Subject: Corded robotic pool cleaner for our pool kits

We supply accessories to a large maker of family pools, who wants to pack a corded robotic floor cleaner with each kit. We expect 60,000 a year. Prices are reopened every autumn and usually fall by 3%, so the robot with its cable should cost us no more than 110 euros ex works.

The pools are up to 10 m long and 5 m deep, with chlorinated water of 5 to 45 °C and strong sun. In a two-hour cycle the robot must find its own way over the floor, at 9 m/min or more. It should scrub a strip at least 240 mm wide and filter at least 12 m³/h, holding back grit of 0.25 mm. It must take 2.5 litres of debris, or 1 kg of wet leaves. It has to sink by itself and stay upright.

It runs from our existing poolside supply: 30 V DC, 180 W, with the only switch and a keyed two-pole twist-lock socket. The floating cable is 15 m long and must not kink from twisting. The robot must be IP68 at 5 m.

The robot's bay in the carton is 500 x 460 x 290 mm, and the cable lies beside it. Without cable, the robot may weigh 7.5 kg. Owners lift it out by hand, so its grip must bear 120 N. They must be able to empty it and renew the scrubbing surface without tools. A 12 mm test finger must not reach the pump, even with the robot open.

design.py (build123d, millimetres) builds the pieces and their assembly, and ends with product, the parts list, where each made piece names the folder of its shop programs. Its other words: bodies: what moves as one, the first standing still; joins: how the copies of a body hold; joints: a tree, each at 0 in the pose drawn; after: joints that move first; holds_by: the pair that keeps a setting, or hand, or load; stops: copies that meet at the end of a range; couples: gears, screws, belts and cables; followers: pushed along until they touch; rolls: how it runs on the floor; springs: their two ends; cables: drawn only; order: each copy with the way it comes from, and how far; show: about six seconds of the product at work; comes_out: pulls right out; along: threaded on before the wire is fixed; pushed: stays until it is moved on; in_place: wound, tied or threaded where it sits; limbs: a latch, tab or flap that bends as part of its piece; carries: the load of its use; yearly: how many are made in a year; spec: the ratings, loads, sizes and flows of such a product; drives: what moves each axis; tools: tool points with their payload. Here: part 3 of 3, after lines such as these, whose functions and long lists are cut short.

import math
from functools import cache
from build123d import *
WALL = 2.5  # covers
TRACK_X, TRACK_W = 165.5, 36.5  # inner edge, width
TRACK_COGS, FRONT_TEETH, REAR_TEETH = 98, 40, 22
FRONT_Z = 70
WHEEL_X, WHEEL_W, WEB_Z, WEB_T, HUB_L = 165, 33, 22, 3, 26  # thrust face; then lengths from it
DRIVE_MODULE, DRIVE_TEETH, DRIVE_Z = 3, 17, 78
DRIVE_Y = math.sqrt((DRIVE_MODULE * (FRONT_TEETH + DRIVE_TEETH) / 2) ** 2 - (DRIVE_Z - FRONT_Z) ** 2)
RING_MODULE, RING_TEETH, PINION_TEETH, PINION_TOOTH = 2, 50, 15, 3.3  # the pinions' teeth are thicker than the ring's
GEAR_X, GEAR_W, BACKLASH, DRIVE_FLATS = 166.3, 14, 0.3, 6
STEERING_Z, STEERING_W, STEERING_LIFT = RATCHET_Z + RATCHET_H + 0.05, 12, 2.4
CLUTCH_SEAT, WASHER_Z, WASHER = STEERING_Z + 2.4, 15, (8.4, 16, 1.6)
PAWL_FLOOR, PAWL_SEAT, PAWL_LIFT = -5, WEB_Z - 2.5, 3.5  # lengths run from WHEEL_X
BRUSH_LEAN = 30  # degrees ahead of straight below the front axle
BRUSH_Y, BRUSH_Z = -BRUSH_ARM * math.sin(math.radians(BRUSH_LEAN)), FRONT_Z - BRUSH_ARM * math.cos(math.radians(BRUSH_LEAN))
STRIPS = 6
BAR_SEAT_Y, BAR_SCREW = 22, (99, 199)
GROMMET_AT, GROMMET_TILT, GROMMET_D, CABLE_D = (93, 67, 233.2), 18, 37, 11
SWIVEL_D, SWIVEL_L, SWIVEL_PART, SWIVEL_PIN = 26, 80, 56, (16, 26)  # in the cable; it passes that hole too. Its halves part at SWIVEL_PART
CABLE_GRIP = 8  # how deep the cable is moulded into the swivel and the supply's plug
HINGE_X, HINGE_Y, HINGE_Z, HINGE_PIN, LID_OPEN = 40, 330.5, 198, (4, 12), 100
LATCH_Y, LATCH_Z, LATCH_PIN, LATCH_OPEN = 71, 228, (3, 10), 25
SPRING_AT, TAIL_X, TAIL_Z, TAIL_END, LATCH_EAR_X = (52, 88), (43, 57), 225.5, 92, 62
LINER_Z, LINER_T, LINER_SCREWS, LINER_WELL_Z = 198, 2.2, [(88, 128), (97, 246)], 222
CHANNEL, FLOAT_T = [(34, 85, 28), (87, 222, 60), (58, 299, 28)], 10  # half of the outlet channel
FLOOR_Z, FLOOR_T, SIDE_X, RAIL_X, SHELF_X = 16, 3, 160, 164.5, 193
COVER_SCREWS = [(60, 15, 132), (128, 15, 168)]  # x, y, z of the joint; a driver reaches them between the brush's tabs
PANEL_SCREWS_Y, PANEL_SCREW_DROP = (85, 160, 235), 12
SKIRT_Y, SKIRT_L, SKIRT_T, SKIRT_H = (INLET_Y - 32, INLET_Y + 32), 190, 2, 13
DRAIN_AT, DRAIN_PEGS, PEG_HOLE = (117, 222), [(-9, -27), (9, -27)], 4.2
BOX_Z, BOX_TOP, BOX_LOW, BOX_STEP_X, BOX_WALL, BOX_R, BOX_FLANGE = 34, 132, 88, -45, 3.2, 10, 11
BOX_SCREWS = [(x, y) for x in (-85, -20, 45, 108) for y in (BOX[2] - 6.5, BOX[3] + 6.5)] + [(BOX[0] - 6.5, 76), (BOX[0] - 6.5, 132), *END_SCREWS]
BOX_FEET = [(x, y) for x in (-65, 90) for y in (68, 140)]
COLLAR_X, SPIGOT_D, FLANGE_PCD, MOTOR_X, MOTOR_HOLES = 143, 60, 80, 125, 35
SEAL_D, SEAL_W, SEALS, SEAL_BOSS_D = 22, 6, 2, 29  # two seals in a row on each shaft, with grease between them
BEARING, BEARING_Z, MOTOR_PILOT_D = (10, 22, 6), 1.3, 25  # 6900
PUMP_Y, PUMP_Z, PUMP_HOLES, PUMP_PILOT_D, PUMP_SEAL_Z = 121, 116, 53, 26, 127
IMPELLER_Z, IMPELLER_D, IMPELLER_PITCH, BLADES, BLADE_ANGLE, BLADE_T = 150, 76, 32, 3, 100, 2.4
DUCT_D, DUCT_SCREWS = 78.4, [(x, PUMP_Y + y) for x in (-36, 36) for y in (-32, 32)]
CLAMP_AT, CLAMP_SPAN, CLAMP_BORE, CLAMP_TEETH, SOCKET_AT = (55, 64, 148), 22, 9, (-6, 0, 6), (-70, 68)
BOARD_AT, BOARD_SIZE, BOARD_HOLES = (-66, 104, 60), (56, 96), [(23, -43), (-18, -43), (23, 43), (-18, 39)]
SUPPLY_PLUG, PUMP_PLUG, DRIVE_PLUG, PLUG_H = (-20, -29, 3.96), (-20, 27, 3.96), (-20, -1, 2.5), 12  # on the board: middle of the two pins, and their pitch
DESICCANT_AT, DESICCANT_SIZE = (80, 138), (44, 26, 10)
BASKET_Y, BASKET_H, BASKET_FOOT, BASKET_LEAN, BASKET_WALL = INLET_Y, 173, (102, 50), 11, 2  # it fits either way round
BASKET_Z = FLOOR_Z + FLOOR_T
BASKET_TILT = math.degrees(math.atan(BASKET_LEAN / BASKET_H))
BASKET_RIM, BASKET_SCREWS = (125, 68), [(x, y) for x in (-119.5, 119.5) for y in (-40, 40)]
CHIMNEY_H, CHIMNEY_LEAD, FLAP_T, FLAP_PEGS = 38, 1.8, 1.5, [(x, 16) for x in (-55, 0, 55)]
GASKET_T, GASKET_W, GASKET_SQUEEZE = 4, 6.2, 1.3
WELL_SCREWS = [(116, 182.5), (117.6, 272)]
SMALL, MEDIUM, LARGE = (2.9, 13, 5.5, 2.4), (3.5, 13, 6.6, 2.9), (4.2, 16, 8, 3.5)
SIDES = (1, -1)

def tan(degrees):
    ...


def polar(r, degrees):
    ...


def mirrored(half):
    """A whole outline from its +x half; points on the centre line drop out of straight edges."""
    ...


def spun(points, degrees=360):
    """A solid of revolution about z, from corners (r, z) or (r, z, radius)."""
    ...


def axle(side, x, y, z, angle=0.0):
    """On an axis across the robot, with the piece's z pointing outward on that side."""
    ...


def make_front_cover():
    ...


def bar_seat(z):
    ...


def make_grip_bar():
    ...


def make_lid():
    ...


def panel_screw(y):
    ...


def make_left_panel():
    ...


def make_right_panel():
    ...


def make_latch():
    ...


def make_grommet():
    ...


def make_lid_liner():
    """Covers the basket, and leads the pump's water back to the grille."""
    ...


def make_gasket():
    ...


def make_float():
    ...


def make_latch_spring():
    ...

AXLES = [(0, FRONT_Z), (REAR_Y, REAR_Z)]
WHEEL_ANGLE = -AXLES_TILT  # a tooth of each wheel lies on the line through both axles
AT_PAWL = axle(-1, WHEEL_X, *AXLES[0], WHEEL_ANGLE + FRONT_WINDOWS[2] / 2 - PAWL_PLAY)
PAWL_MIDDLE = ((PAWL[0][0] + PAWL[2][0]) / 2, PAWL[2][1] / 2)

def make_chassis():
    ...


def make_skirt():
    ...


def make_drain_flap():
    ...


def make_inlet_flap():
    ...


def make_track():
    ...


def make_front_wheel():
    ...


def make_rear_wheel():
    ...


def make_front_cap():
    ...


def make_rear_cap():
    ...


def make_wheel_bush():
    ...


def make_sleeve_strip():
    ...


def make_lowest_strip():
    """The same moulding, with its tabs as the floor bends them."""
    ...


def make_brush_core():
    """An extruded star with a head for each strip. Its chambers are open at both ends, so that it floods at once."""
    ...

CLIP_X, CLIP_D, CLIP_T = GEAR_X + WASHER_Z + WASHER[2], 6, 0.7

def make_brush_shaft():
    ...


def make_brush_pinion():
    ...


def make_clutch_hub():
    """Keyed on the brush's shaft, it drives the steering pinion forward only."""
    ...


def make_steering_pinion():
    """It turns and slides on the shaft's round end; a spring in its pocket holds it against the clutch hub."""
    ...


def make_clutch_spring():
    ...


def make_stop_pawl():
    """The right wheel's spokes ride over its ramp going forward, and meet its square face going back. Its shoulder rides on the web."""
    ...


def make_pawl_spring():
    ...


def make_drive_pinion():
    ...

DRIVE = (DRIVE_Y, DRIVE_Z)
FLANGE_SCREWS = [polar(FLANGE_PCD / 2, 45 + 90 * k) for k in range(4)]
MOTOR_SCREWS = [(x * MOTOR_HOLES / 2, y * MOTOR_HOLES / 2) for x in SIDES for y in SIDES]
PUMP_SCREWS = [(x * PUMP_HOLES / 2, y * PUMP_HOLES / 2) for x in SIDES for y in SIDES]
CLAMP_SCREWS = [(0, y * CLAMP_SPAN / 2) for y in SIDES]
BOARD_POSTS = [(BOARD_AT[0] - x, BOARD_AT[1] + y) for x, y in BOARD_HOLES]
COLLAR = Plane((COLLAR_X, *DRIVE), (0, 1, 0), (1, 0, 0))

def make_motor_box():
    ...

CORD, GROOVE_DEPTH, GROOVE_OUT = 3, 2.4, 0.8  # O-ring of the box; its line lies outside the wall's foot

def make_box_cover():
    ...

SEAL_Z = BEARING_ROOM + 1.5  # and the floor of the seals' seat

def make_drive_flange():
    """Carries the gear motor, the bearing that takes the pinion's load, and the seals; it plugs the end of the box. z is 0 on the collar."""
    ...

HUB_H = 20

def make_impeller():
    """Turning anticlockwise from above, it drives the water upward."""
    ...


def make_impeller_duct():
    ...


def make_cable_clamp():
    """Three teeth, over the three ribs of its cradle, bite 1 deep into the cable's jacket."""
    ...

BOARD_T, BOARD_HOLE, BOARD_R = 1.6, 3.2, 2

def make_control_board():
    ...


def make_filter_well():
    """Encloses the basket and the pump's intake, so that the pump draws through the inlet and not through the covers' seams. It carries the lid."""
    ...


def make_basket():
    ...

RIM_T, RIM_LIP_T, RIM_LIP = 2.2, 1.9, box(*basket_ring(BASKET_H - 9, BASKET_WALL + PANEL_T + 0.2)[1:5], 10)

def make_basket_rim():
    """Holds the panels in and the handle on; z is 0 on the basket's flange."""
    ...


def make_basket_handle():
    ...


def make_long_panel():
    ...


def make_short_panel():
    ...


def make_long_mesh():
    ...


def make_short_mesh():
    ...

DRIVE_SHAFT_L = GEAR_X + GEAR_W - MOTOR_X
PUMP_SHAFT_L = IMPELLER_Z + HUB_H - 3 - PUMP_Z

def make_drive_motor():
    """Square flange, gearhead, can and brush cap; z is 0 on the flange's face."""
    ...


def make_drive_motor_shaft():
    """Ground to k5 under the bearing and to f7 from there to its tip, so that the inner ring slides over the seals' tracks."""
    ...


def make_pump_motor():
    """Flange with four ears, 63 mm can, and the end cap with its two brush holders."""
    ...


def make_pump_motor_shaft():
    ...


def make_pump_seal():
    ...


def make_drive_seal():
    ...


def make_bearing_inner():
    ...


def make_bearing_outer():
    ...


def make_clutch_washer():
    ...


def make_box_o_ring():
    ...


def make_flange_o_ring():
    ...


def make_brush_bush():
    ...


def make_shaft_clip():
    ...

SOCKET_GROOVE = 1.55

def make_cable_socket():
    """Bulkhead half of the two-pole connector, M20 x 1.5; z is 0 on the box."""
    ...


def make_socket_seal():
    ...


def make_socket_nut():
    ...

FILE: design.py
def make_cable_plug():
    """Moulded on the cable, with its retaining nut."""
    with BuildPart() as plug:
        add(spun([(0, 6), (7.95, 6), (7.95, 16.05), (11, 16.05), (11, 6), (14, 6), (14, 20, 1.5), (8.5, 20), (7, 28), (CABLE_D / 2, 28), (CABLE_D / 2, 18), (0, 18)]))
    return plug.part


def make_swivel_housing():
    """The robot's half of the cable swivel, with the brushes, the bearing and the seal. The robot steers to one side only, and the swivel lets that twist out of the cable."""
    r, bore, floor = SWIVEL_D / 2, SWIVEL_PIN[0] / 2 + 0.05, SWIVEL_PART - SWIVEL_PIN[1]
    with BuildPart() as housing:
        add(spun([(0, CABLE_GRIP), (CABLE_D / 2, CABLE_GRIP), (CABLE_D / 2, 0), (7, 0), (10, 16), (r, 17), (r, SWIVEL_PART, 1), (bore, SWIVEL_PART), (bore, floor), (0, floor)]))
    return housing.part


def make_swivel_rotor():
    """The supply's half, with the two slip rings on its pin."""
    r, pin, face = SWIVEL_D / 2, SWIVEL_PIN[0] / 2, SWIVEL_PART + 0.2
    with BuildPart() as rotor:
        add(spun([(0, face - SWIVEL_PIN[1]), (pin, face - SWIVEL_PIN[1]), (pin, face), (r, face, 1), (r, SWIVEL_L - 17), (10, SWIVEL_L - 16), (7, SWIVEL_L),
                  (CABLE_D / 2, SWIVEL_L), (CABLE_D / 2, SWIVEL_L - CABLE_GRIP), (0, SWIVEL_L - CABLE_GRIP)]))
    return rotor.part


def make_supply_plug():
    with BuildPart() as plug:
        add(spun([(0, CABLE_GRIP), (CABLE_D / 2, CABLE_GRIP), (CABLE_D / 2, 0), (7, 0), (10, 24), (13, 25), (13, 44, 1), (8, 44), (8, 54), (6.5, 54), (6.5, 46), (0, 46)]))
    return plug.part


def make_desiccant():
    with BuildPart() as pouch:
        Box(*DESICCANT_SIZE, align=(Align.CENTER, Align.CENTER, Align.MIN))
        fillet(pouch.edges(), 3.5)
    return pouch.part


def pan_head_screw(size, pointed=True):
    d, length, head, high = size
    tip = [(0.1 * d, -length), (d / 2, 0.8 * d - length)] if pointed else [(d / 2 - 0.35, -length), (d / 2, 0.35 - length)]
    with BuildPart() as screw:
        add(spun([(0, -length), *tip, (d / 2, 0), (head / 2, 0), (head / 2, high, 0.45 * high), (0, high)]))
        with Locations((0, 0, high)):  # cross recess
            Box(0.55 * head, 0.13 * head, 1.1 * high, mode=Mode.SUBTRACT)
            Box(0.13 * head, 0.55 * head, 1.1 * high, mode=Mode.SUBTRACT)
    return screw.part


def grooved_pin(d, length):
    """ISO 8742: three grooves raise ridges on its middle third, and both ends stay smooth."""
    with BuildPart() as dowel:
        Cylinder(d / 2, length)
        chamfer(dowel.edges().filter_by(GeomType.CIRCLE), d / 10)
        with PolarLocations(0.46 * d, 3):
            Cylinder(0.07 * d, length / 3)
    return dowel.part


# ---------------------------------------------------------------- places
def facing(at, way):
    """A screw whose head bears at a point and looks that way."""
    return Plane(at, z_dir=way).location


UP, DOWN, ACROSS = (0, 0, 1), (0, 0, -1), (1, 0, 0)
DRIVE_WAY = math.degrees(math.atan2(DRIVE_Z - FRONT_Z, DRIVE_Y))
DRIVE_ANGLE = DRIVE_WAY + 180 + ((DRIVE_WAY - WHEEL_ANGLE) * FRONT_TEETH + 180) / DRIVE_TEETH
BRUSH_WAY = -90 - BRUSH_LEAN
PINION_ANGLE = BRUSH_WAY + ((WHEEL_ANGLE - BRUSH_WAY) * RING_TEETH + 3 * 360) / PINION_TEETH
LOWEST_STRIP, *STRIP_ANGLES = sorted(((PINION_ANGLE + 360 * k / STRIPS) % 360 - 360 for k in range(STRIPS)), key=lambda a: polar(1, a)[1])
BRUSH = (BRUSH_Y, BRUSH_Z)
AT_CLUTCH = axle(-1, GEAR_X, *BRUSH, PINION_ANGLE)
IN_BASKET = Location((0, BASKET_Y, BASKET_Z))
GROMMET = Location(GROMMET_AT, (GROMMET_TILT, 0, 90))
BOARD = Location(BOARD_AT, (0, 180, 0))
ALONG_CABLE = (-1, 0, 0)
AT_SWIVEL = Location((-10, 432, SWIVEL_D / 2), (0, -90, 0))  # on the floor behind the robot
AT_SUPPLY_PLUG = AT_SWIVEL * Pos(0, 0, SWIVEL_L + 40)


def on_wall(wall, way):
    """Where a filter panel lies inside the basket."""
    out = Vector(0, way) if wall == 0 else Vector(way, 0)
    foot = out * (BASKET_FOOT[1 - wall] - BASKET_WALL * (1 - tan(BASKET_TILT)) - 0.05) + Vector(0, 0, BASKET_WALL)
    inward = -out + Vector(0, 0, tan(BASKET_TILT))
    return IN_BASKET * Plane(foot, out.cross(Vector(UP)), inward).location


def copies(name, count):
    return [f"{name}-{k + 1}" for k in range(count)]


if __name__ == "__main__":
    small, medium, large = (pan_head_screw(size) for size in (SMALL, MEDIUM, LARGE))

    shaft_screw = pan_head_screw((3, 10, 5.6, 2.4), pointed=False)
    track, front_wheel, rear_wheel, bush = make_track(), make_front_wheel(), make_rear_wheel(), make_wheel_bush()
    front_cap, rear_cap, brush_bush, clip = make_front_cap(), make_rear_cap(), make_brush_bush(), make_shaft_clip()
    drive_seal, pump_seal, strip = make_drive_seal(), make_pump_seal(), make_sleeve_strip()
    skirt, drain_flap, foam, spring = make_skirt(), make_drain_flap(), make_float(), make_latch_spring()
    long_panel, short_panel, long_mesh, short_mesh = make_long_panel(), make_short_panel(), make_long_mesh(), make_short_mesh()
    hinge_pin, latch_pin = grooved_pin(*HINGE_PIN), grooved_pin(*LATCH_PIN)
    float_z = LINER_Z + LINER_T
    assembly = Compound(children=[
        Location() * make_chassis(),  # Chassis-1
        *[Location((0, y + SKIRT_T / 2, FLOOR_Z - SKIRT_H), (90, 0, 0)) * skirt for y in SKIRT_Y],  # Suction skirt
        *[Location((s * DRAIN_AT[0], DRAIN_AT[1], FLOOR_Z - FLAP_T)) * drain_flap for s in SIDES],  # Drain flap
        *[axle(s, WHEEL_X, *BRUSH) * brush_bush for s in SIDES],  # Brush bush
        Location() * make_left_panel(),  # Left side panel-1
        Location() * make_right_panel(),  # Right side panel-1
        *[axle(s, SIDE_X, *panel_screw(y)) * medium for s in SIDES for y in PANEL_SCREWS_Y],  # Side screw
        Location() * make_front_cover(),  # Front cover-1
        Location() * make_grip_bar(),  # Grip bar-1
        *[facing((s * BAR_SCREW[0], bar_seat(BAR_SCREW[1] + LARGE[2] / 2) + WALL, BAR_SCREW[1]), (0, 1, 0)) * large for s in SIDES],  # Grip screw
        GROMMET * make_grommet(),  # Cable grommet-1
        *[facing((s * x, y, z - FLOOR_T), DOWN) * large for s in SIDES for x, y, z in COVER_SCREWS],  # Cover screw
        Location() * make_motor_box(),  # Motor box-1
        Location() * make_box_cover(),  # Motor box cover-1
        Location((0, 0, BOX_Z - GROOVE_DEPTH / 2)) * make_box_o_ring(),  # Box O-ring-1
        *[facing((*at, BOX_Z + 4), UP) * medium for at in BOX_SCREWS],  # Box screw
        *[facing((*at, FLOOR_Z), DOWN) * medium for at in BOX_FEET],  # Foot screw
        Location((*DESICCANT_AT, BOX_Z)) * make_desiccant(),  # Desiccant pouch-1
        COLLAR.location * make_drive_flange(),  # Drive flange-1
        axle(1, COLLAR_X - 1.7, *DRIVE) * make_flange_o_ring(),  # Flange O-ring-1
        *[axle(1, COLLAR_X + SEAL_Z + k * SEAL_W, *DRIVE) * drive_seal for k in range(SEALS)],  # Drive shaft seal
        axle(1, COLLAR_X + BEARING_Z, *DRIVE) * make_bearing_outer(),  # Bearing outer ring-1
        axle(1, COLLAR_X + BEARING_Z, *DRIVE) * make_bearing_inner(),  # Bearing inner ring-1
        *[COLLAR.location * Location((*at, 3)) * medium for at in FLANGE_SCREWS],  # Flange screw
        axle(1, MOTOR_X, *DRIVE) * make_drive_motor(),  # Drive motor-1
        axle(1, MOTOR_X, *DRIVE, DRIVE_ANGLE) * make_drive_motor_shaft(),  # Drive motor shaft-1
        *[axle(1, MOTOR_X, *DRIVE) * facing((*at, -3), DOWN) * small for at in MOTOR_SCREWS],  # Drive motor screw
        axle(1, GEAR_X, *DRIVE, DRIVE_ANGLE) * make_drive_pinion(),  # Drive pinion-1
        axle(1, GEAR_X + GEAR_W + 2.6, *DRIVE) * shaft_screw,  # Shaft screw-1
        Location((0, PUMP_Y, PUMP_Z)) * make_pump_motor(),  # Pump motor-1
        Location((0, PUMP_Y, PUMP_Z)) * make_pump_motor_shaft(),  # Pump motor shaft-1
        *[facing((x, PUMP_Y + y, PUMP_Z - 4), DOWN) * medium for x, y in PUMP_SCREWS],  # Pump motor screw
        *[Location((0, PUMP_Y, PUMP_SEAL_Z + k * SEAL_W)) * pump_seal for k in range(SEALS)],  # Pump shaft seal
        Location((0, PUMP_Y, IMPELLER_Z)) * make_impeller(),  # Impeller-1
        Location((0, PUMP_Y, IMPELLER_Z + HUB_H)) * shaft_screw,  # Shaft screw-2
        Location((0, PUMP_Y, IMPELLER_Z)) * make_impeller_duct(),  # Impeller duct-1
        *[facing((*at, IMPELLER_Z + WALL), UP) * medium for at in DUCT_SCREWS],  # Duct screw
        Location() * make_filter_well(),  # Filter well-1
        *[facing((*at, FLOOR_Z), DOWN) * medium for at in mirrored(WELL_SCREWS)],  # Well screw
        BOARD * make_control_board(),  # Control board-1
        *[facing((*at, BOARD_AT[2] - BOARD_T), DOWN) * small for at in BOARD_POSTS],  # Board screw
        Location((*SOCKET_AT, BOX_LOW)) * make_cable_socket(),  # Cable socket-1
        Location((*SOCKET_AT, BOX_LOW + SOCKET_GROOVE / 2)) * make_socket_seal(),  # Socket seal-1
        Location((*SOCKET_AT, BOX_LOW - BOX_WALL)) * make_socket_nut(),  # Socket nut-1
        Location((*SOCKET_AT, BOX_LOW)) * make_cable_plug(),  # Cable plug-1
        Location(CLAMP_AT) * make_cable_clamp(),  # Cable clamp-1
        *[Location(CLAMP_AT) * Location((*at, 3)) * medium for at in CLAMP_SCREWS],  # Clamp screw
        AT_SWIVEL * make_swivel_housing(),  # Swivel housing-1
        AT_SWIVEL * make_swivel_rotor(),  # Swivel rotor-1
        AT_SUPPLY_PLUG * make_supply_plug(),  # Supply plug-1
        *[axle(1, 0, *BRUSH, angle) * strip for angle in STRIP_ANGLES],  # Brush sleeve strip
        axle(1, 0, *BRUSH, LOWEST_STRIP) * make_lowest_strip(),  # Lowest sleeve strip-1
        axle(1, 0, *BRUSH, PINION_ANGLE) * make_brush_core(),  # Brush core-1
        axle(1, 0, *BRUSH, PINION_ANGLE) * make_brush_shaft(),  # Brush shaft-1
        axle(1, GEAR_X, *BRUSH, PINION_ANGLE) * make_brush_pinion(),  # Brush pinion-1
        AT_CLUTCH * make_clutch_hub(),  # Clutch hub-1
        AT_CLUTCH * make_steering_pinion(),  # Steering pinion-1
        AT_CLUTCH * Pos(0, 0, CLUTCH_SEAT) * make_clutch_spring(),  # Clutch spring-1
        AT_CLUTCH * Pos(0, 0, WASHER_Z) * make_clutch_washer(),  # Clutch washer-1
        AT_PAWL * make_stop_pawl(),  # Stop pawl-1
        AT_PAWL * Pos(*PAWL_MIDDLE, PAWL_FLOOR) * make_pawl_spring(),  # Pawl spring-1
        *[axle(s, CLIP_X + 0.02, *BRUSH) * clip for s in SIDES],  # Shaft clip
        *[axle(s, WHEEL_X, *AXLES[0], WHEEL_ANGLE) * front_wheel for s in SIDES],  # Front wheel
        *[axle(s, WHEEL_X, *AXLES[1], WHEEL_ANGLE) * rear_wheel for s in SIDES],  # Rear wheel
        *[axle(s, WHEEL_X, *at) * bush for at in AXLES for s in SIDES],  # Wheel bush
        *[axle(s, WHEEL_X + HUB_L + 3, *at) * large for at in AXLES for s in SIDES],  # Wheel screw
        *[axle(s, WHEEL_X, *AXLES[0]) * front_cap for s in SIDES],  # Front wheel cap
        *[axle(s, WHEEL_X, *AXLES[1]) * rear_cap for s in SIDES],  # Rear wheel cap
        *[axle(s, TRACK_X, *AXLES[0], WHEEL_ANGLE) * track for s in SIDES],  # Track
        IN_BASKET * make_basket(),  # Filter basket-1
        *[on_wall(0, way) * long_panel for way in SIDES],  # Long filter panel
        *[on_wall(0, way) * long_mesh for way in SIDES],  # Long filter mesh
        *[on_wall(1, way) * short_panel for way in SIDES],  # Short filter panel
        *[on_wall(1, way) * short_mesh for way in SIDES],  # Short filter mesh
        IN_BASKET * Location((0, 0, CHIMNEY_H)) * make_inlet_flap(),  # Inlet flap-1
        IN_BASKET * Location((0, 0, BASKET_H)) * make_basket_handle(),  # Basket handle-1
        IN_BASKET * Location((0, 0, BASKET_H)) * make_basket_rim(),  # Basket rim-1
        *[IN_BASKET * Location((*at, BASKET_H + RIM_T)) * small for at in BASKET_SCREWS],  # Rim screw
        Location() * make_lid(),  # Lid-1
        Location() * make_lid_liner(),  # Lid liner-1
        Location((0, BASKET_Y, LINER_Z - GASKET_T)) * make_gasket(),  # Basket gasket-1
        *[facing((s * x, y, LINER_WELL_Z - WALL), DOWN) * medium for s in SIDES for x, y in LINER_SCREWS],  # Liner screw
        *[Location((s * LINER_SCREWS[0][0], LINER_SCREWS[0][1], float_z + (k + (s < 0)) * FLOAT_T), (0, 180 * (s < 0), 0)) * foam for k in (0, 1) for s in SIDES],  # Float
        Location() * make_latch(),  # Latch-1
        *[axle(s, LATCH_EAR_X - 1.7, LATCH_Y, LATCH_Z) * latch_pin for s in SIDES],  # Latch pin
        *[Location((s * SPRING_AT[0], SPRING_AT[1], float_z)) * spring for s in SIDES],  # Latch spring
        *[axle(s, HINGE_X, HINGE_Y, HINGE_Z) * hinge_pin for s in SIDES],  # Hinge pin
    ])


def made(folder, material, finish, **more):
    return {"folder": folder, "material": material, "finish": finish, **more}


def stainless(name):
    return {"bought": name, "material": "stainless steel 316", "finish": "stainless steel"}


def spot_on(place, *point):
    return list((place * Pos(*point)).position)


def put(names, way, travel, **more):
    return {"put": [names] if isinstance(names, str) else names, "from": list(way), "travel": travel, **more}


def from_both_sides(name, travel, count=2):
    """Copies that alternate between the left side and the right."""
    return [put(copies(name, count)[k::2], (s, 0, 0), travel) for k, s in enumerate(SIDES)]


def panel_steps(kind, k, out):
    """A frame is moulded onto its mesh, and slides down its wall of the basket."""
    name, lean = f"{kind} filter panel-{k}", tan(BASKET_TILT)
    return [{"group": f"{kind} filter {k}", "steps": [{"put": [f"{kind} filter mesh-{k}"]}, put(name, (-out[0], -out[1], lean), 10)]}, put(f"@{kind} filter {k}", (out[0] * lean, out[1] * lean, 1), 175)]


def hinge(name, on, moves, y, z, x=0, **more):
    return {"name": name, "type": "hinge", "on": on, "moves": moves, "at": [x, y, z], "axis": list(ACROSS), **more}


def lead(d, finish, *points, on="frame"):
    return {"d": d, "finish": finish, "through": [[on, list(at), list(way)] for at, way in points]}


def into_plug(plug, pole):
    """The last two points of a lead: through its plug, onto the pin."""
    x, y, pitch = plug
    return [(tuple((BOARD * Location((x, y - pole * pitch / 2, z))).position), UP) for z in (PLUG_H, BOARD_T)]


WHITE, BLUE, DARK, GREY, LIGHT, BLACK = "#ececec plastic", "#1385e6 plastic", "#434548 plastic", "#96989a rubber", "#bdbdbd plastic", "#1b1b1c plastic"
DRIVE_MOTOR = "brushed DC gear motor 42 mm, 30 V 1.2 A, 50:1 gearbox, 60 rpm, 2.5 N m, stainless shaft 10 mm with two flats"
PUMP_MOTOR = "brushed DC pump motor 63 mm, 30 V 3.2 A, 2800 rpm, 0.25 N m, ball bearings, stainless shaft 8 mm"
CONNECTOR = "two-pole bulkhead connector M20 x 1.5, 10 A, IP68"
SWIVEL, CABLE_BLUE = "in-line cable swivel with a two-pole slip ring, 30 V 10 A, IP68", "#1173cf rubber"
SEAL = "rotary shaft seal {} x 22 x 6, twin-lip pressure type for 5 bar, nbr, stainless spring, packed with grease"
MID_TRACK = TRACK_X + TRACK_W / 2
TO_DRIVE, BRUSH_TURN = -FRONT_TEETH / DRIVE_TEETH, 360 * PINION_TEETH / RING_TEETH  # drive for one degree of the front wheel; front wheel for one turn of the brush
LEAD_COLOURS = ((1, "red rubber"), (-1, "black rubber"))
SLEEVE = dict(zip(["Lowest sleeve strip-1", *copies("Brush sleeve strip", STRIPS - 1)], [LOWEST_STRIP, *STRIP_ANGLES]))
BASKET_PARTS = ["Filter basket-1", "Basket rim-1", "Inlet flap-1", *copies("Rim screw", 4), *(c for n in ("Long", "Short") for k in ("panel", "mesh") for c in copies(f"{n} filter {k}", 2))]

product = {
    "name": "Tracked robotic pool cleaner",
    "yearly": 60000,
    "pieces": {
        "Chassis": made("chassis", "ABS", DARK),
        "Suction skirt": made("suction_skirt", "rubber EPDM", "black rubber"),
        "Drain flap": made("drain_flap", "rubber EPDM", "black rubber"),
        "Left side panel": made("left_side_panel", "ASA", BLUE),
        "Right side panel": made("right_side_panel", "ASA", BLUE),
        "Front cover": made("front_cover", "ASA", WHITE),
        "Grip bar": made("grip_bar", "ASA", BLUE),
        "Cable grommet": made("cable_grommet", "rubber EPDM", "black rubber"),
        "Lid": made("lid", "ASA", WHITE),
        "Lid liner": made("lid_liner", "ABS", WHITE),
        "Basket gasket": made("basket_gasket", "foam", "black foam"),  # soft closed-cell EPDM
        "Float": made("float", "foam", "white foam"),
        "Latch": made("latch", "ASA", "#5c5f63 plastic"),
        "Latch spring": made("latch_spring", "stainless steel 304", "stainless steel"),
        "Motor box": made("motor_box", "PBT-GF30", BLACK),
        "Motor box cover": made("motor_box_cover", "PBT-GF30", BLACK),
        "Drive flange": made("drive_flange", "PBT-GF30", BLACK),
        "Drive pinion": made("drive_pinion", "acetal (POM)", DARK),
        "Impeller": made("impeller", "PP-GF30", "#e6dcc0 plastic"),
        "Impeller duct": made("impeller_duct", "ABS", DARK),
        "Filter well": made("filter_well", "ABS", DARK),
        "Cable clamp": made("cable_clamp", "PP-GF30", "#d9b52a plastic"),
        "Control board": made("control_board", "FR4", "green"),
        "Brush sleeve strip": made("brush_sleeve_strip", "TPE", GREY, set=True),
        "Lowest sleeve strip": made("lowest_sleeve_strip", "TPE", GREY, set=True),  # from the same mould
        "Brush core": made("brush_core", "PVC", DARK),
        "Brush shaft": made("brush_shaft", "stainless steel 316", "stainless steel"),
        "Brush pinion": made("brush_pinion", "acetal (POM)", DARK),
        "Steering pinion": made("steering_pinion", "acetal (POM)", WHITE),
        "Clutch hub": made("clutch_hub", "acetal (POM)", DARK),
        "Clutch spring": made("clutch_spring", "stainless steel 304", "stainless steel"),
        "Stop pawl": made("stop_pawl", "acetal (POM)", WHITE),
        "Pawl spring": made("pawl_spring", "stainless steel 304", "stainless steel"),
        "Front wheel": made("front_wheel", "PP-GF30", LIGHT),  # the stalled drive, 196 N on a tooth, stresses its rim with about 20 MPa
        "Rear wheel": made("rear_wheel", "acetal (POM)", LIGHT),
        "Wheel bush": made("wheel_bush", "acetal (POM)", WHITE),
        "Front wheel cap": made("front_wheel_cap", "ASA", LIGHT),
        "Rear wheel cap": made("rear_wheel_cap", "PP", LIGHT),
        "Track": made("track", "TPE", GREY, set=True),
        "Filter basket": made("filter_basket", "PP", WHITE),
        "Basket rim": made("basket_rim", "PP", WHITE),
        "Basket handle": made("basket_handle", "PP", WHITE),
        "Long filter panel": made("long_filter_panel", "PP", BLACK),
        "Short filter panel": made("short_filter_panel", "PP", BLACK),
        "Long filter mesh": made("long_filter_mesh", "fabric", "light grey fabric"),  # woven polyester, 200 micrometres
        "Short filter mesh": made("short_filter_mesh", "fabric", "light grey fabric"),
        "Inlet flap": made("inlet_flap", "rubber EPDM", "black rubber"),
        "Drive motor": {"bought": DRIVE_MOTOR, "material": "steel", "finish": "zinc steel", "grams": 520},
        "Drive motor shaft": {"bought": DRIVE_MOTOR, "material": "stainless steel 316", "finish": "stainless steel", "grams": 45,
                              "threads": [{"male": False, "d": 3, "pitch": 0.5, "from": [0, 0, DRIVE_SHAFT_L], "to": [0, 0, DRIVE_SHAFT_L - 10]}]},
        "Pump motor": {"bought": PUMP_MOTOR, "material": "steel", "finish": "blackened steel", "grams": 1060},
        "Pump motor shaft": {"bought": PUMP_MOTOR, "material": "stainless steel 316", "finish": "stainless steel", "grams": 45,
                             "threads": [{"male": False, "d": 3, "pitch": 0.5, "from": [0, 0, PUMP_SHAFT_L], "to": [0, 0, PUMP_SHAFT_L - 10]}]},
        "Pump shaft seal": {"bought": SEAL.format(8), "material": "rubber NBR", "finish": "black rubber", "grams": 4.4},
        "Drive shaft seal": {"bought": SEAL.format(10), "material": "rubber NBR", "finish": "black rubber", "grams": 4.1},
        "Bearing outer ring": {"bought": "BEARING 6900"},
        "Bearing inner ring": {"bought": "BEARING 6900"},
        "Box O-ring": {"bought": "O-ring 212 x 3, NBR 70", "material": "rubber NBR", "finish": "black rubber", "grams": 6},
        "Flange O-ring": {"bought": "ORING 59.5x2.5", "material": "rubber NBR", "finish": "black rubber"},
        "Brush bush": {"bought": "flanged plain bush 16 x 18 x 12, flange 24, plastic", "material": "filled pa6 with solid lubricant", "finish": "dark grey plastic", "grams": 1.2},
        "Cable socket": {"bought": CONNECTOR, "material": "PBT-GF30", "finish": BLACK, "grams": 14, "threads": [{"male": True, "d": 20, "pitch": 1.5, "from": [0, 0, 1], "to": [0, 0, -11]}]},
        "Socket seal": {"bought": "ORING 21x2", "material": "rubber NBR", "finish": "black rubber"},
        "Socket nut": {"bought": CONNECTOR, "material": "PBT-GF30", "finish": BLACK, "grams": 1.5, "threads": [{"male": False, "d": 20, "pitch": 1.5, "from": [0, 0, 0], "to": [0, 0, -5]}]},
        "Cable plug": {"bought": CONNECTOR, "material": "PBT-GF30", "finish": WHITE, "grams": 12},
        "Swivel housing": {"bought": SWIVEL, "material": "acetal (POM)", "finish": BLUE, "grams": 28},
        "Swivel rotor": {"bought": SWIVEL, "material": "acetal (POM)", "finish": BLUE, "grams": 17},
        "Supply plug": {"bought": "keyed two-pole twist-lock plug, 30 V 10 A, on 15 m of floating cable 2 x 1.5 mm2", "material": "PVC", "finish": BLACK, "grams": 25},
        "Desiccant pouch": {"bought": "silica gel desiccant pouch 10 g", "material": "fabric", "finish": "tan fabric", "grams": 10},
        "Shaft clip": stainless("DIN6799 6"),
        "Clutch washer": stainless("ISO7089 M8"),
        "Hinge pin": stainless("grooved pin ISO 8742 4 x 12"),
        "Latch pin": stainless("grooved pin ISO 8742 3 x 10"),
        "Shaft screw": stainless("ISO7045 M3x10"),  # with a nylon locking patch, since they turn with their shafts
        **{name + " screw": stainless("TAPPING 2.9x13") for name in ("Drive motor", "Board", "Rim")},
        **{name + " screw": stainless("TAPPING 3.5x13") for name in ("Side", "Box", "Foot", "Flange", "Pump motor", "Duct", "Well", "Clamp", "Liner")},
        **{name + " screw": stainless("TAPPING 4.2x16") for name in ("Cover", "Grip", "Wheel")},
    },
    "bodies": {
        "frame": ["Chassis-1"],
        "drive shaft": ["Drive motor shaft-1", "Drive pinion-1", "Shaft screw-1", "Bearing inner ring-1"],
        "impeller": ["Pump motor shaft-1", "Impeller-1", "Shaft screw-2"],
        "left front wheel": ["Front wheel-1", "Front wheel cap-1"],
        "right front wheel": ["Front wheel-2", "Front wheel cap-2"],
        "left rear wheel": ["Rear wheel-1", "Rear wheel cap-1"],
        "right rear wheel": ["Rear wheel-2", "Rear wheel cap-2"],
        "brush": ["Brush shaft-1", *SLEEVE, "Brush core-1", "Brush pinion-1", "Clutch hub-1", "Clutch spring-1", "Clutch washer-1", *copies("Shaft clip", 2)],
        "steering pinion": ["Steering pinion-1"],
        "stop pawl": ["Stop pawl-1"],
        "lid": ["Lid-1", "Lid liner-1", "Basket gasket-1", *copies("Liner screw", 4), *copies("Float", 4), *copies("Latch pin", 2), *copies("Latch spring", 2)],
        "latch": ["Latch-1"],
        "basket": BASKET_PARTS,
        "basket handle": ["Basket handle-1"],
        "cable end": ["Swivel rotor-1", "Supply plug-1"],
    },
    "joins": [
        *([c, "Chassis-1", "press"] for c in copies("Brush bush", 2)),
        *([c, "Chassis-1", "snap"] for n in ("Suction skirt", "Drain flap") for c in copies(n, 2)),
        ["Cable grommet-1", "Front cover-1", "snap"],
        *([c, "Motor box-1", "press"] for c in copies("Pump shaft seal", SEALS)), *([c, "Drive flange-1", "press"] for c in copies("Drive shaft seal", SEALS)),
        ["Bearing outer ring-1", "Drive flange-1", "press"], ["Bearing inner ring-1", "Drive motor shaft-1", "press"],
        *([c, "Brush core-1", "snap"] for c in SLEEVE), ["Basket gasket-1", "Lid liner-1", "press"],
        ["Desiccant pouch-1", "Motor box cover-1", "press"],  # the soft pouch is only wedged into its pocket
        *(j for k in (1, 2) for j in ([f"Shaft clip-{k}", "Brush shaft-1", "snap"],
                                      [f"Front wheel cap-{k}", f"Front wheel-{k}", "snap"], [f"Rear wheel cap-{k}", f"Rear wheel-{k}", "snap"], [f"Latch pin-{k}", "Lid liner-1", "press"],
                                      [f"Long filter panel-{k}", f"Long filter mesh-{k}", "overmould"], [f"Short filter panel-{k}", f"Short filter mesh-{k}", "overmould"])),
        *([c, "Filter well-1", "press"] for c in copies("Hinge pin", 2)),
        ["Inlet flap-1", "Filter basket-1", "snap"],
        *([c, "Lid liner-1", "press"] for c in copies("Float", 4)),  # pushed onto the liner's posts; they keep the robot upright, which weighs 3 N under water
    ],
    "joints": [
        hinge("drive", "frame", "drive shaft", *DRIVE, MOTOR_X),
        hinge("left front wheel", "frame", "left front wheel", *AXLES[0], MID_TRACK),
        hinge("left rear wheel", "frame", "left rear wheel", *AXLES[1], MID_TRACK),
        hinge("brush", "frame", "brush", *BRUSH),
        {"name": "steering pinion", "type": "turn-slide", "on": "frame", "moves": "steering pinion", "at": spot_on(AT_CLUTCH, 0, 0, CLUTCH_SEAT), "axis": list(ACROSS), "range": [-STEERING_LIFT, 0]},
        {"name": "stop pawl", "type": "slide", "on": "frame", "moves": "stop pawl", "at": spot_on(AT_PAWL, *PAWL_MIDDLE, PAWL_SEAT), "axis": list(ACROSS), "range": [0, PAWL_LIFT]},
        hinge("right front wheel", "frame", "right front wheel", *AXLES[0], -MID_TRACK),
        hinge("right rear wheel", "frame", "right rear wheel", *AXLES[1], -MID_TRACK),
        {"name": "pump", "type": "hinge", "on": "frame", "moves": "impeller", "at": [0, PUMP_Y, PUMP_Z], "axis": list(UP)},
        hinge("lid", "frame", "lid", HINGE_Y, HINGE_Z, axis=[-1, 0, 0], range=[0, LID_OPEN], after={"latch": LATCH_OPEN}, holds_by="hand"),  # open, it leans on its stops, past centre
        # The latch is held up only until its hooks are clear; its springs shut it, and it snaps in again over the hooks' ramps
        hinge("latch", "lid", "latch", LATCH_Y, LATCH_Z, axis=[-1, 0, 0], range=[0, LATCH_OPEN], holds_by="hand"),
        {"name": "basket", "type": "slide", "on": "frame", "moves": "basket", "at": [0, BASKET_Y, BASKET_Z], "axis": list(UP), "range": [0, 200], "comes_out": True, "holds_by": "hand",
         "after": {"latch": LATCH_OPEN, "lid": LID_OPEN}},
        hinge("basket handle", "basket", "basket handle", BASKET_Y, BASKET_Z + BASKET_H, range=[0, 180], after={"latch": LATCH_OPEN, "lid": LID_OPEN}, holds_by="hand"),
        {"name": "swivel", "type": "hinge", "on": "frame", "moves": "cable end", "at": spot_on(AT_SWIVEL, 0, 0, SWIVEL_PART), "axis": list(ALONG_CABLE)},
    ],
    "stops": [
        {"joint": "lid", "at": 0, "between": ["Lid liner-1", "Impeller duct-1"]}, {"joint": "lid", "at": LID_OPEN, "between": ["Lid-1", "Filter well-1"]},
        {"joint": "latch", "at": 0, "between": ["Latch-1", "Lid-1"]}, {"joint": "latch", "at": LATCH_OPEN, "between": ["Latch-1", "Lid liner-1"]},
        {"joint": "steering pinion.slide", "at": 0, "between": ["Steering pinion-1", "Clutch hub-1"]}, {"joint": "steering pinion.slide", "at": -STEERING_LIFT, "between": ["Steering pinion-1", "Clutch washer-1"]},
        {"joint": "basket", "at": 0, "between": ["Filter basket-1", "Chassis-1"]},
        *({"joint": "basket handle", "at": a, "between": ["Basket handle-1", "Basket rim-1"]} for a in (0, 180)),
    ],
    "couples": [
        {"follows": "left front wheel", "drive": "drive", "ratio": 1 / TO_DRIVE, "between": ["Front wheel-1", "Drive pinion-1"]},
        {"follows": "left rear wheel", "drive": "left front wheel", "between": ["Rear wheel-1", "Front wheel-1"], "belt": "Track-1"},
        {"follows": "brush", "drive": "left front wheel", "ratio": RING_TEETH / PINION_TEETH, "between": ["Brush pinion-1", "Front wheel-1"]},
        {"follows": "right front wheel", "drive": "steering pinion.turn", "ratio": PINION_TEETH / RING_TEETH, "between": ["Front wheel-2", "Steering pinion-1"]},
        {"follows": "right rear wheel", "drive": "right front wheel", "between": ["Rear wheel-2", "Front wheel-2"], "belt": "Track-2"},
    ],
    # Forward, the clutch hub takes the steering pinion along, and both tracks run. In reverse its ramps lift the pinion and the stop pawl holds the right track:
    # the robot swings round that track, by 27 degrees a second, for as long as the controller's turn sensor asks, and then sets off on the new heading.
    "followers": [{"joint": "steering pinion.turn", "between": ["Steering pinion-1", "Clutch hub-1"], "pushed": True},
                  {"joint": "stop pawl", "between": ["Stop pawl-1", "Front wheel-2"], "toward": -1}],
    "rolls": {"along": [0, -1, 0], "wheels": [["left front wheel", "Front wheel-1"]], "driven_by": "left front wheel"},
    "limbs": [{"name": "inlet flap", "of": "Inlet flap-1", "box": [[-80, -24, -1], [80, 10, 3]], "at": [0, BASKET_Y + 10, BASKET_Z + CHIMNEY_H + FLAP_T], "axis": [-1, 0, 0], "range": [0, 70]}],
    "springs": [
        *({"copy": f"Latch spring-{k + 1}", "from": ["lid", [s * SPRING_AT[0], SPRING_AT[1], LINER_Z + LINER_T]], "to": ["latch", [s * SPRING_AT[0], SPRING_AT[1], TAIL_Z]]} for k, s in enumerate(SIDES)),
        {"copy": "Clutch spring-1", "from": ["brush", spot_on(AT_CLUTCH, 0, 0, WASHER_Z)], "to": ["steering pinion", spot_on(AT_CLUTCH, 0, 0, CLUTCH_SEAT)]},
        {"copy": "Pawl spring-1", "from": ["frame", spot_on(AT_PAWL, *PAWL_MIDDLE, PAWL_FLOOR)], "to": ["stop pawl", spot_on(AT_PAWL, *PAWL_MIDDLE, PAWL_SEAT)]},
    ],
    "drives": [
        {"joint": "drive", "by": ["Drive motor-1", "Drive motor shaft-1"], "rated": 2.5, "peak": 5, "speed": 360, "brake": False},
        {"joint": "pump", "by": ["Pump motor-1", "Pump motor shaft-1"], "rated": 0.25, "peak": 0.35, "speed": 16800, "brake": False},  # its peak is that of the board's 4.5 A limit
    ],
    "tools": [{"on": "Filter basket-1", "at": [0, BASKET_Y, BASKET_Z + CHIMNEY_H], "payload_kg": 1}],
    # Rails: 30 V, 6 A from the poolside supply (180 W, with the only switch and an overload trip; left out), by the floating cable and its swivel to the bulkhead connector, J1 and the 6.3 A fuse;
    # 5 V, 30 mA from the converter U1, for the gate driver U6 and the comparator U8; 3.3 V, 20 mA from the regulator U5, for the controller U2, the tilt and turn sensor U4 and the amplifier U7.
    # Drive motor: 1.2 A, 2.4 A at peak, from the H-bridge U3 (limited to 2.5 A) by J3. Pump motor: 3.2 A, from the transistor Q1 (limited to 4.5 A by U8) by J2.
    # The controller finds walls and dry running from the motors' currents and the tilt, and stops both motors when its own thermometer reads 70 C. There is no brake, encoder, fan or stop button.
    "cables": [
        lead(CABLE_D, CABLE_BLUE, ((*SOCKET_AT, BOX_LOW + 18), UP), ((*SOCKET_AT, BOX_LOW + 28), UP), ((-36, 64, CLAMP_AT[2]), (1, -0.05, 0)), ((47, *CLAMP_AT[1:]), ACROSS), ((63, *CLAMP_AT[1:]), ACROSS),
             ((94, 72, 186), (0, 0.05, 1)), (GROMMET_AT, (0, -0.25, 1)), ((98, 73, 265), (0.45, 0.55, 0.7)), ((133, 102, 275), (0.75, 0.66, -0.06)), ((185, 154, 251), (0.4, 0.75, -0.5)),
             ((205, 289, 167), (0, 0.85, -0.53)), ((195, 396, 90), (-0.4, 0.65, -0.65)), ((140, 436, 47), (-0.96, 0.15, -0.25)), ((60, 434, 25), (-1, 0, -0.26)),
             (spot_on(AT_SWIVEL, 0, 0, 0), ALONG_CABLE), (spot_on(AT_SWIVEL, 0, 0, CABLE_GRIP), ALONG_CABLE)),
        lead(CABLE_D, CABLE_BLUE, (spot_on(AT_SWIVEL, 0, 0, SWIVEL_L - CABLE_GRIP), ALONG_CABLE), (spot_on(AT_SUPPLY_PLUG, 0, 0, CABLE_GRIP), ALONG_CABLE), on="cable end"),
        *(lead(2.4, colour, ((SOCKET_AT[0] + 3.5 * s, SOCKET_AT[1], BOX_LOW - 15), DOWN), ((-52, 72 - 3 * s, 66), (1, 0.1, -0.1)), ((-32, 75 - 2 * s, 54), DOWN),
               *into_plug(SUPPLY_PLUG, s)) for s, colour in LEAD_COLOURS),
        *(lead(2.2, colour, ((-30, PUMP_Y - 2 * s, PUMP_Z - 75), (-1, 0, -0.2)), *into_plug(PUMP_PLUG, s)) for s, colour in LEAD_COLOURS),
        *(lead(1.8, colour, ((MOTOR_X - 88, DRIVE_Y - 8 - 2 * s, DRIVE_Z - 12), (-1, 0, 0)), ((0, 80 - 2 * s, 48), (-1, 0, -0.3)), ((-30, 94 - 2 * s, 39), (-0.8, 0.6, 0)),
               *into_plug(DRIVE_PLUG, s)) for s, colour in LEAD_COLOURS),
    ],
    "order": [
        {"put": ["Chassis-1"]},
        put(copies("Suction skirt", 2) + copies("Drain flap", 2), DOWN, 20),
        *from_both_sides("Brush bush", 40),
        {"group": "drive", "steps": [
            {"put": ["Drive flange-1"]}, put("Flange O-ring-1", (-1, 0, 0), 22), put(["Bearing outer ring-1", "Bearing inner ring-1"], (-1, 0, 0), 30),
            # A tube anvil backs the inner ring through the empty seat of the seals, and the shaft is drawn in by the thread in its tip: neither the balls nor the gearhead take the force
            put(["Drive motor-1", "Drive motor shaft-1"], (-1, 0, 0), 60), put(copies("Drive motor screw", 4), (-1, 0, 0), 100),
            *(put(c, ACROSS, 32) for c in copies("Drive shaft seal", SEALS))]},  # over a thin sleeve that keeps their lips off the shaft's flats
        {"group": "motor unit", "steps": [
            {"put": ["Motor box-1"]}, *(put(c, UP, 28) for c in copies("Pump shaft seal", SEALS)), put("@drive", ACROSS, 116), put(copies("Flange screw", 4), ACROSS, 45),
            put("Socket seal-1", UP, 20), put("Cable socket-1", UP, 25), put("Socket nut-1", DOWN, 55),
            put(["Pump motor-1", "Pump motor shaft-1"], DOWN, 140), put(copies("Pump motor screw", 4), DOWN, 95),
            put("Control board-1", DOWN, 30), put(copies("Board screw", 4), DOWN, 40),
            {"group": "box cover", "steps": [{"put": ["Motor box cover-1"]}, put("Desiccant pouch-1", UP, 15), put("Box O-ring-1", UP, 15)]},
            put("@box cover", DOWN, 20), put(copies("Box screw", len(BOX_SCREWS)), UP, 130),
            put("Impeller-1", UP, 22), put("Shaft screw-2", UP, 15),
            put("Cable plug-1", UP, 20), put("Cable clamp-1", UP, 15), put(copies("Clamp screw", 2), UP, 20)]},
        {"put": ["@motor unit"], "path": [[-26, 0, 0], [0, 0, 170]]},
        put(copies("Foot screw", 4), DOWN, 20),
        put("Left side panel-1", UP, 40), put("Right side panel-1", UP, 40),
        put(copies("Side screw", 6)[:3], ACROSS, 50), put(copies("Side screw", 6)[3:], (-1, 0, 0), 50),
        put("Filter well-1", UP, 175), put(copies("Well screw", 4), DOWN, 20), put("Impeller duct-1", UP, 70), put(copies("Duct screw", 4), UP, 60),
        {"group": "front", "steps": [
            {"put": ["Front cover-1"]}, put("Grip bar-1", (0, -1, 0), 70), put(copies("Grip screw", 2), (0, 1, 0), 20), put("Cable grommet-1", (0, -tan(GROMMET_TILT), 1), 15)]},
        put("@front", UP, 130), put(copies("Cover screw", 4), DOWN, 170),
        {"group": "brush", "steps": [{"put": ["Brush core-1"]}, *(put(c, (0, *polar(1, angle)), 25) for c, angle in SLEEVE.items())]},

        put("@brush", (0, -1, 0), 95), put("Brush shaft-1", ACROSS, 385), put("Brush pinion-1", ACROSS, 60),
        put("Clutch hub-1", (-1, 0, 0), 60), *(put(c, (-1, 0, 0), 25) for c in ("Steering pinion-1", "Clutch spring-1", "Clutch washer-1")), put(copies("Shaft clip", 2), (0, -1, 0), 20),
        put("Drive pinion-1", ACROSS, 30), put("Shaft screw-1", ACROSS, 20), *(put(c, (-1, 0, 0), 35) for c in ("Pawl spring-1", "Stop pawl-1")),
        *from_both_sides("Front wheel", 35), *from_both_sides("Rear wheel", 35), *from_both_sides("Wheel bush", 45, 4), *from_both_sides("Wheel screw", 30, 4),
        {"put": copies("Track", 2), "in_place": "opened"},
        *from_both_sides("Front wheel cap", 22), *from_both_sides("Rear wheel cap", 25),
        {"group": "basket", "steps": [
            {"put": ["Filter basket-1"]}, put("Inlet flap-1", UP, 150),
            *panel_steps("Long", 1, (0, 1)), *panel_steps("Long", 2, (0, -1)), *panel_steps("Short", 1, (1, 0)), *panel_steps("Short", 2, (-1, 0)),
            {"group": "rim", "steps": [{"put": ["Basket rim-1"]}, put("Basket handle-1", DOWN, 60, turn={"at": [0, BASKET_Y, BASKET_Z + BASKET_H], "axis": list(ACROSS), "angle": 60})]},
            put("@rim", UP, 20), put(copies("Rim screw", 4), UP, 15)]},
        put("@basket", UP, 190),
        {"group": "lid", "steps": [
            {"put": ["Lid liner-1"]}, put("Basket gasket-1", DOWN, 10), put(copies("Float", 4)[:2], UP, 30), put(copies("Float", 4)[2:], UP, 20), put(copies("Latch spring", 2), UP, 15), put("Latch-1", UP, 30), *from_both_sides("Latch pin", 15),
            put("Lid-1", UP, 70), put(copies("Liner screw", 4), DOWN, 40)]},
        {"put": ["@lid"], "path": [[0, -2.6, 3.3], [0, 0, 70]]},
        *from_both_sides("Hinge pin", 25),
        put(["Swivel housing-1", "Swivel rotor-1"], UP, 30), put("Supply plug-1", UP, 30),  # they come on the cable, which is passed through the front cover before its grommet goes in
    ],
    "show": [
        {"move": {"drive": 180 * TO_DRIVE, "pump": 2160}, "seconds": 2, "steady": True},
        {"move": {"steering pinion.slide": -2}, "seconds": 0.1},
        {"move": {"drive": (180 - BRUSH_TURN) * TO_DRIVE, "pump": 3600}, "seconds": 1.2, "steady": True},
        {"move": {"steering pinion.slide": 0}, "seconds": 0.1},
        {"move": {"drive": 2 * BRUSH_TURN * TO_DRIVE, "pump": 5400}, "seconds": 1.5, "steady": True},
        {"move": {"latch": LATCH_OPEN}, "seconds": 0.4},
        {"move": {"lid": LID_OPEN}, "seconds": 1},
        {"move": {"basket handle": 90}, "seconds": 0.4},
        {"move": {"basket": 150}, "seconds": 1},
    ],
    "carries": [{"on": ["Filter basket-1"], "newtons": 10}],
    "spec": {"grams": 6400, "volts": 30, "watts": 180, "ip": 68, "depth_m": 5, "celsius": [5, 45], "ambient": 60,
             "loads": [{"on": "Grip bar-1", "newtons": 120, "way": [0, -0.6, 0.8]}]},
}
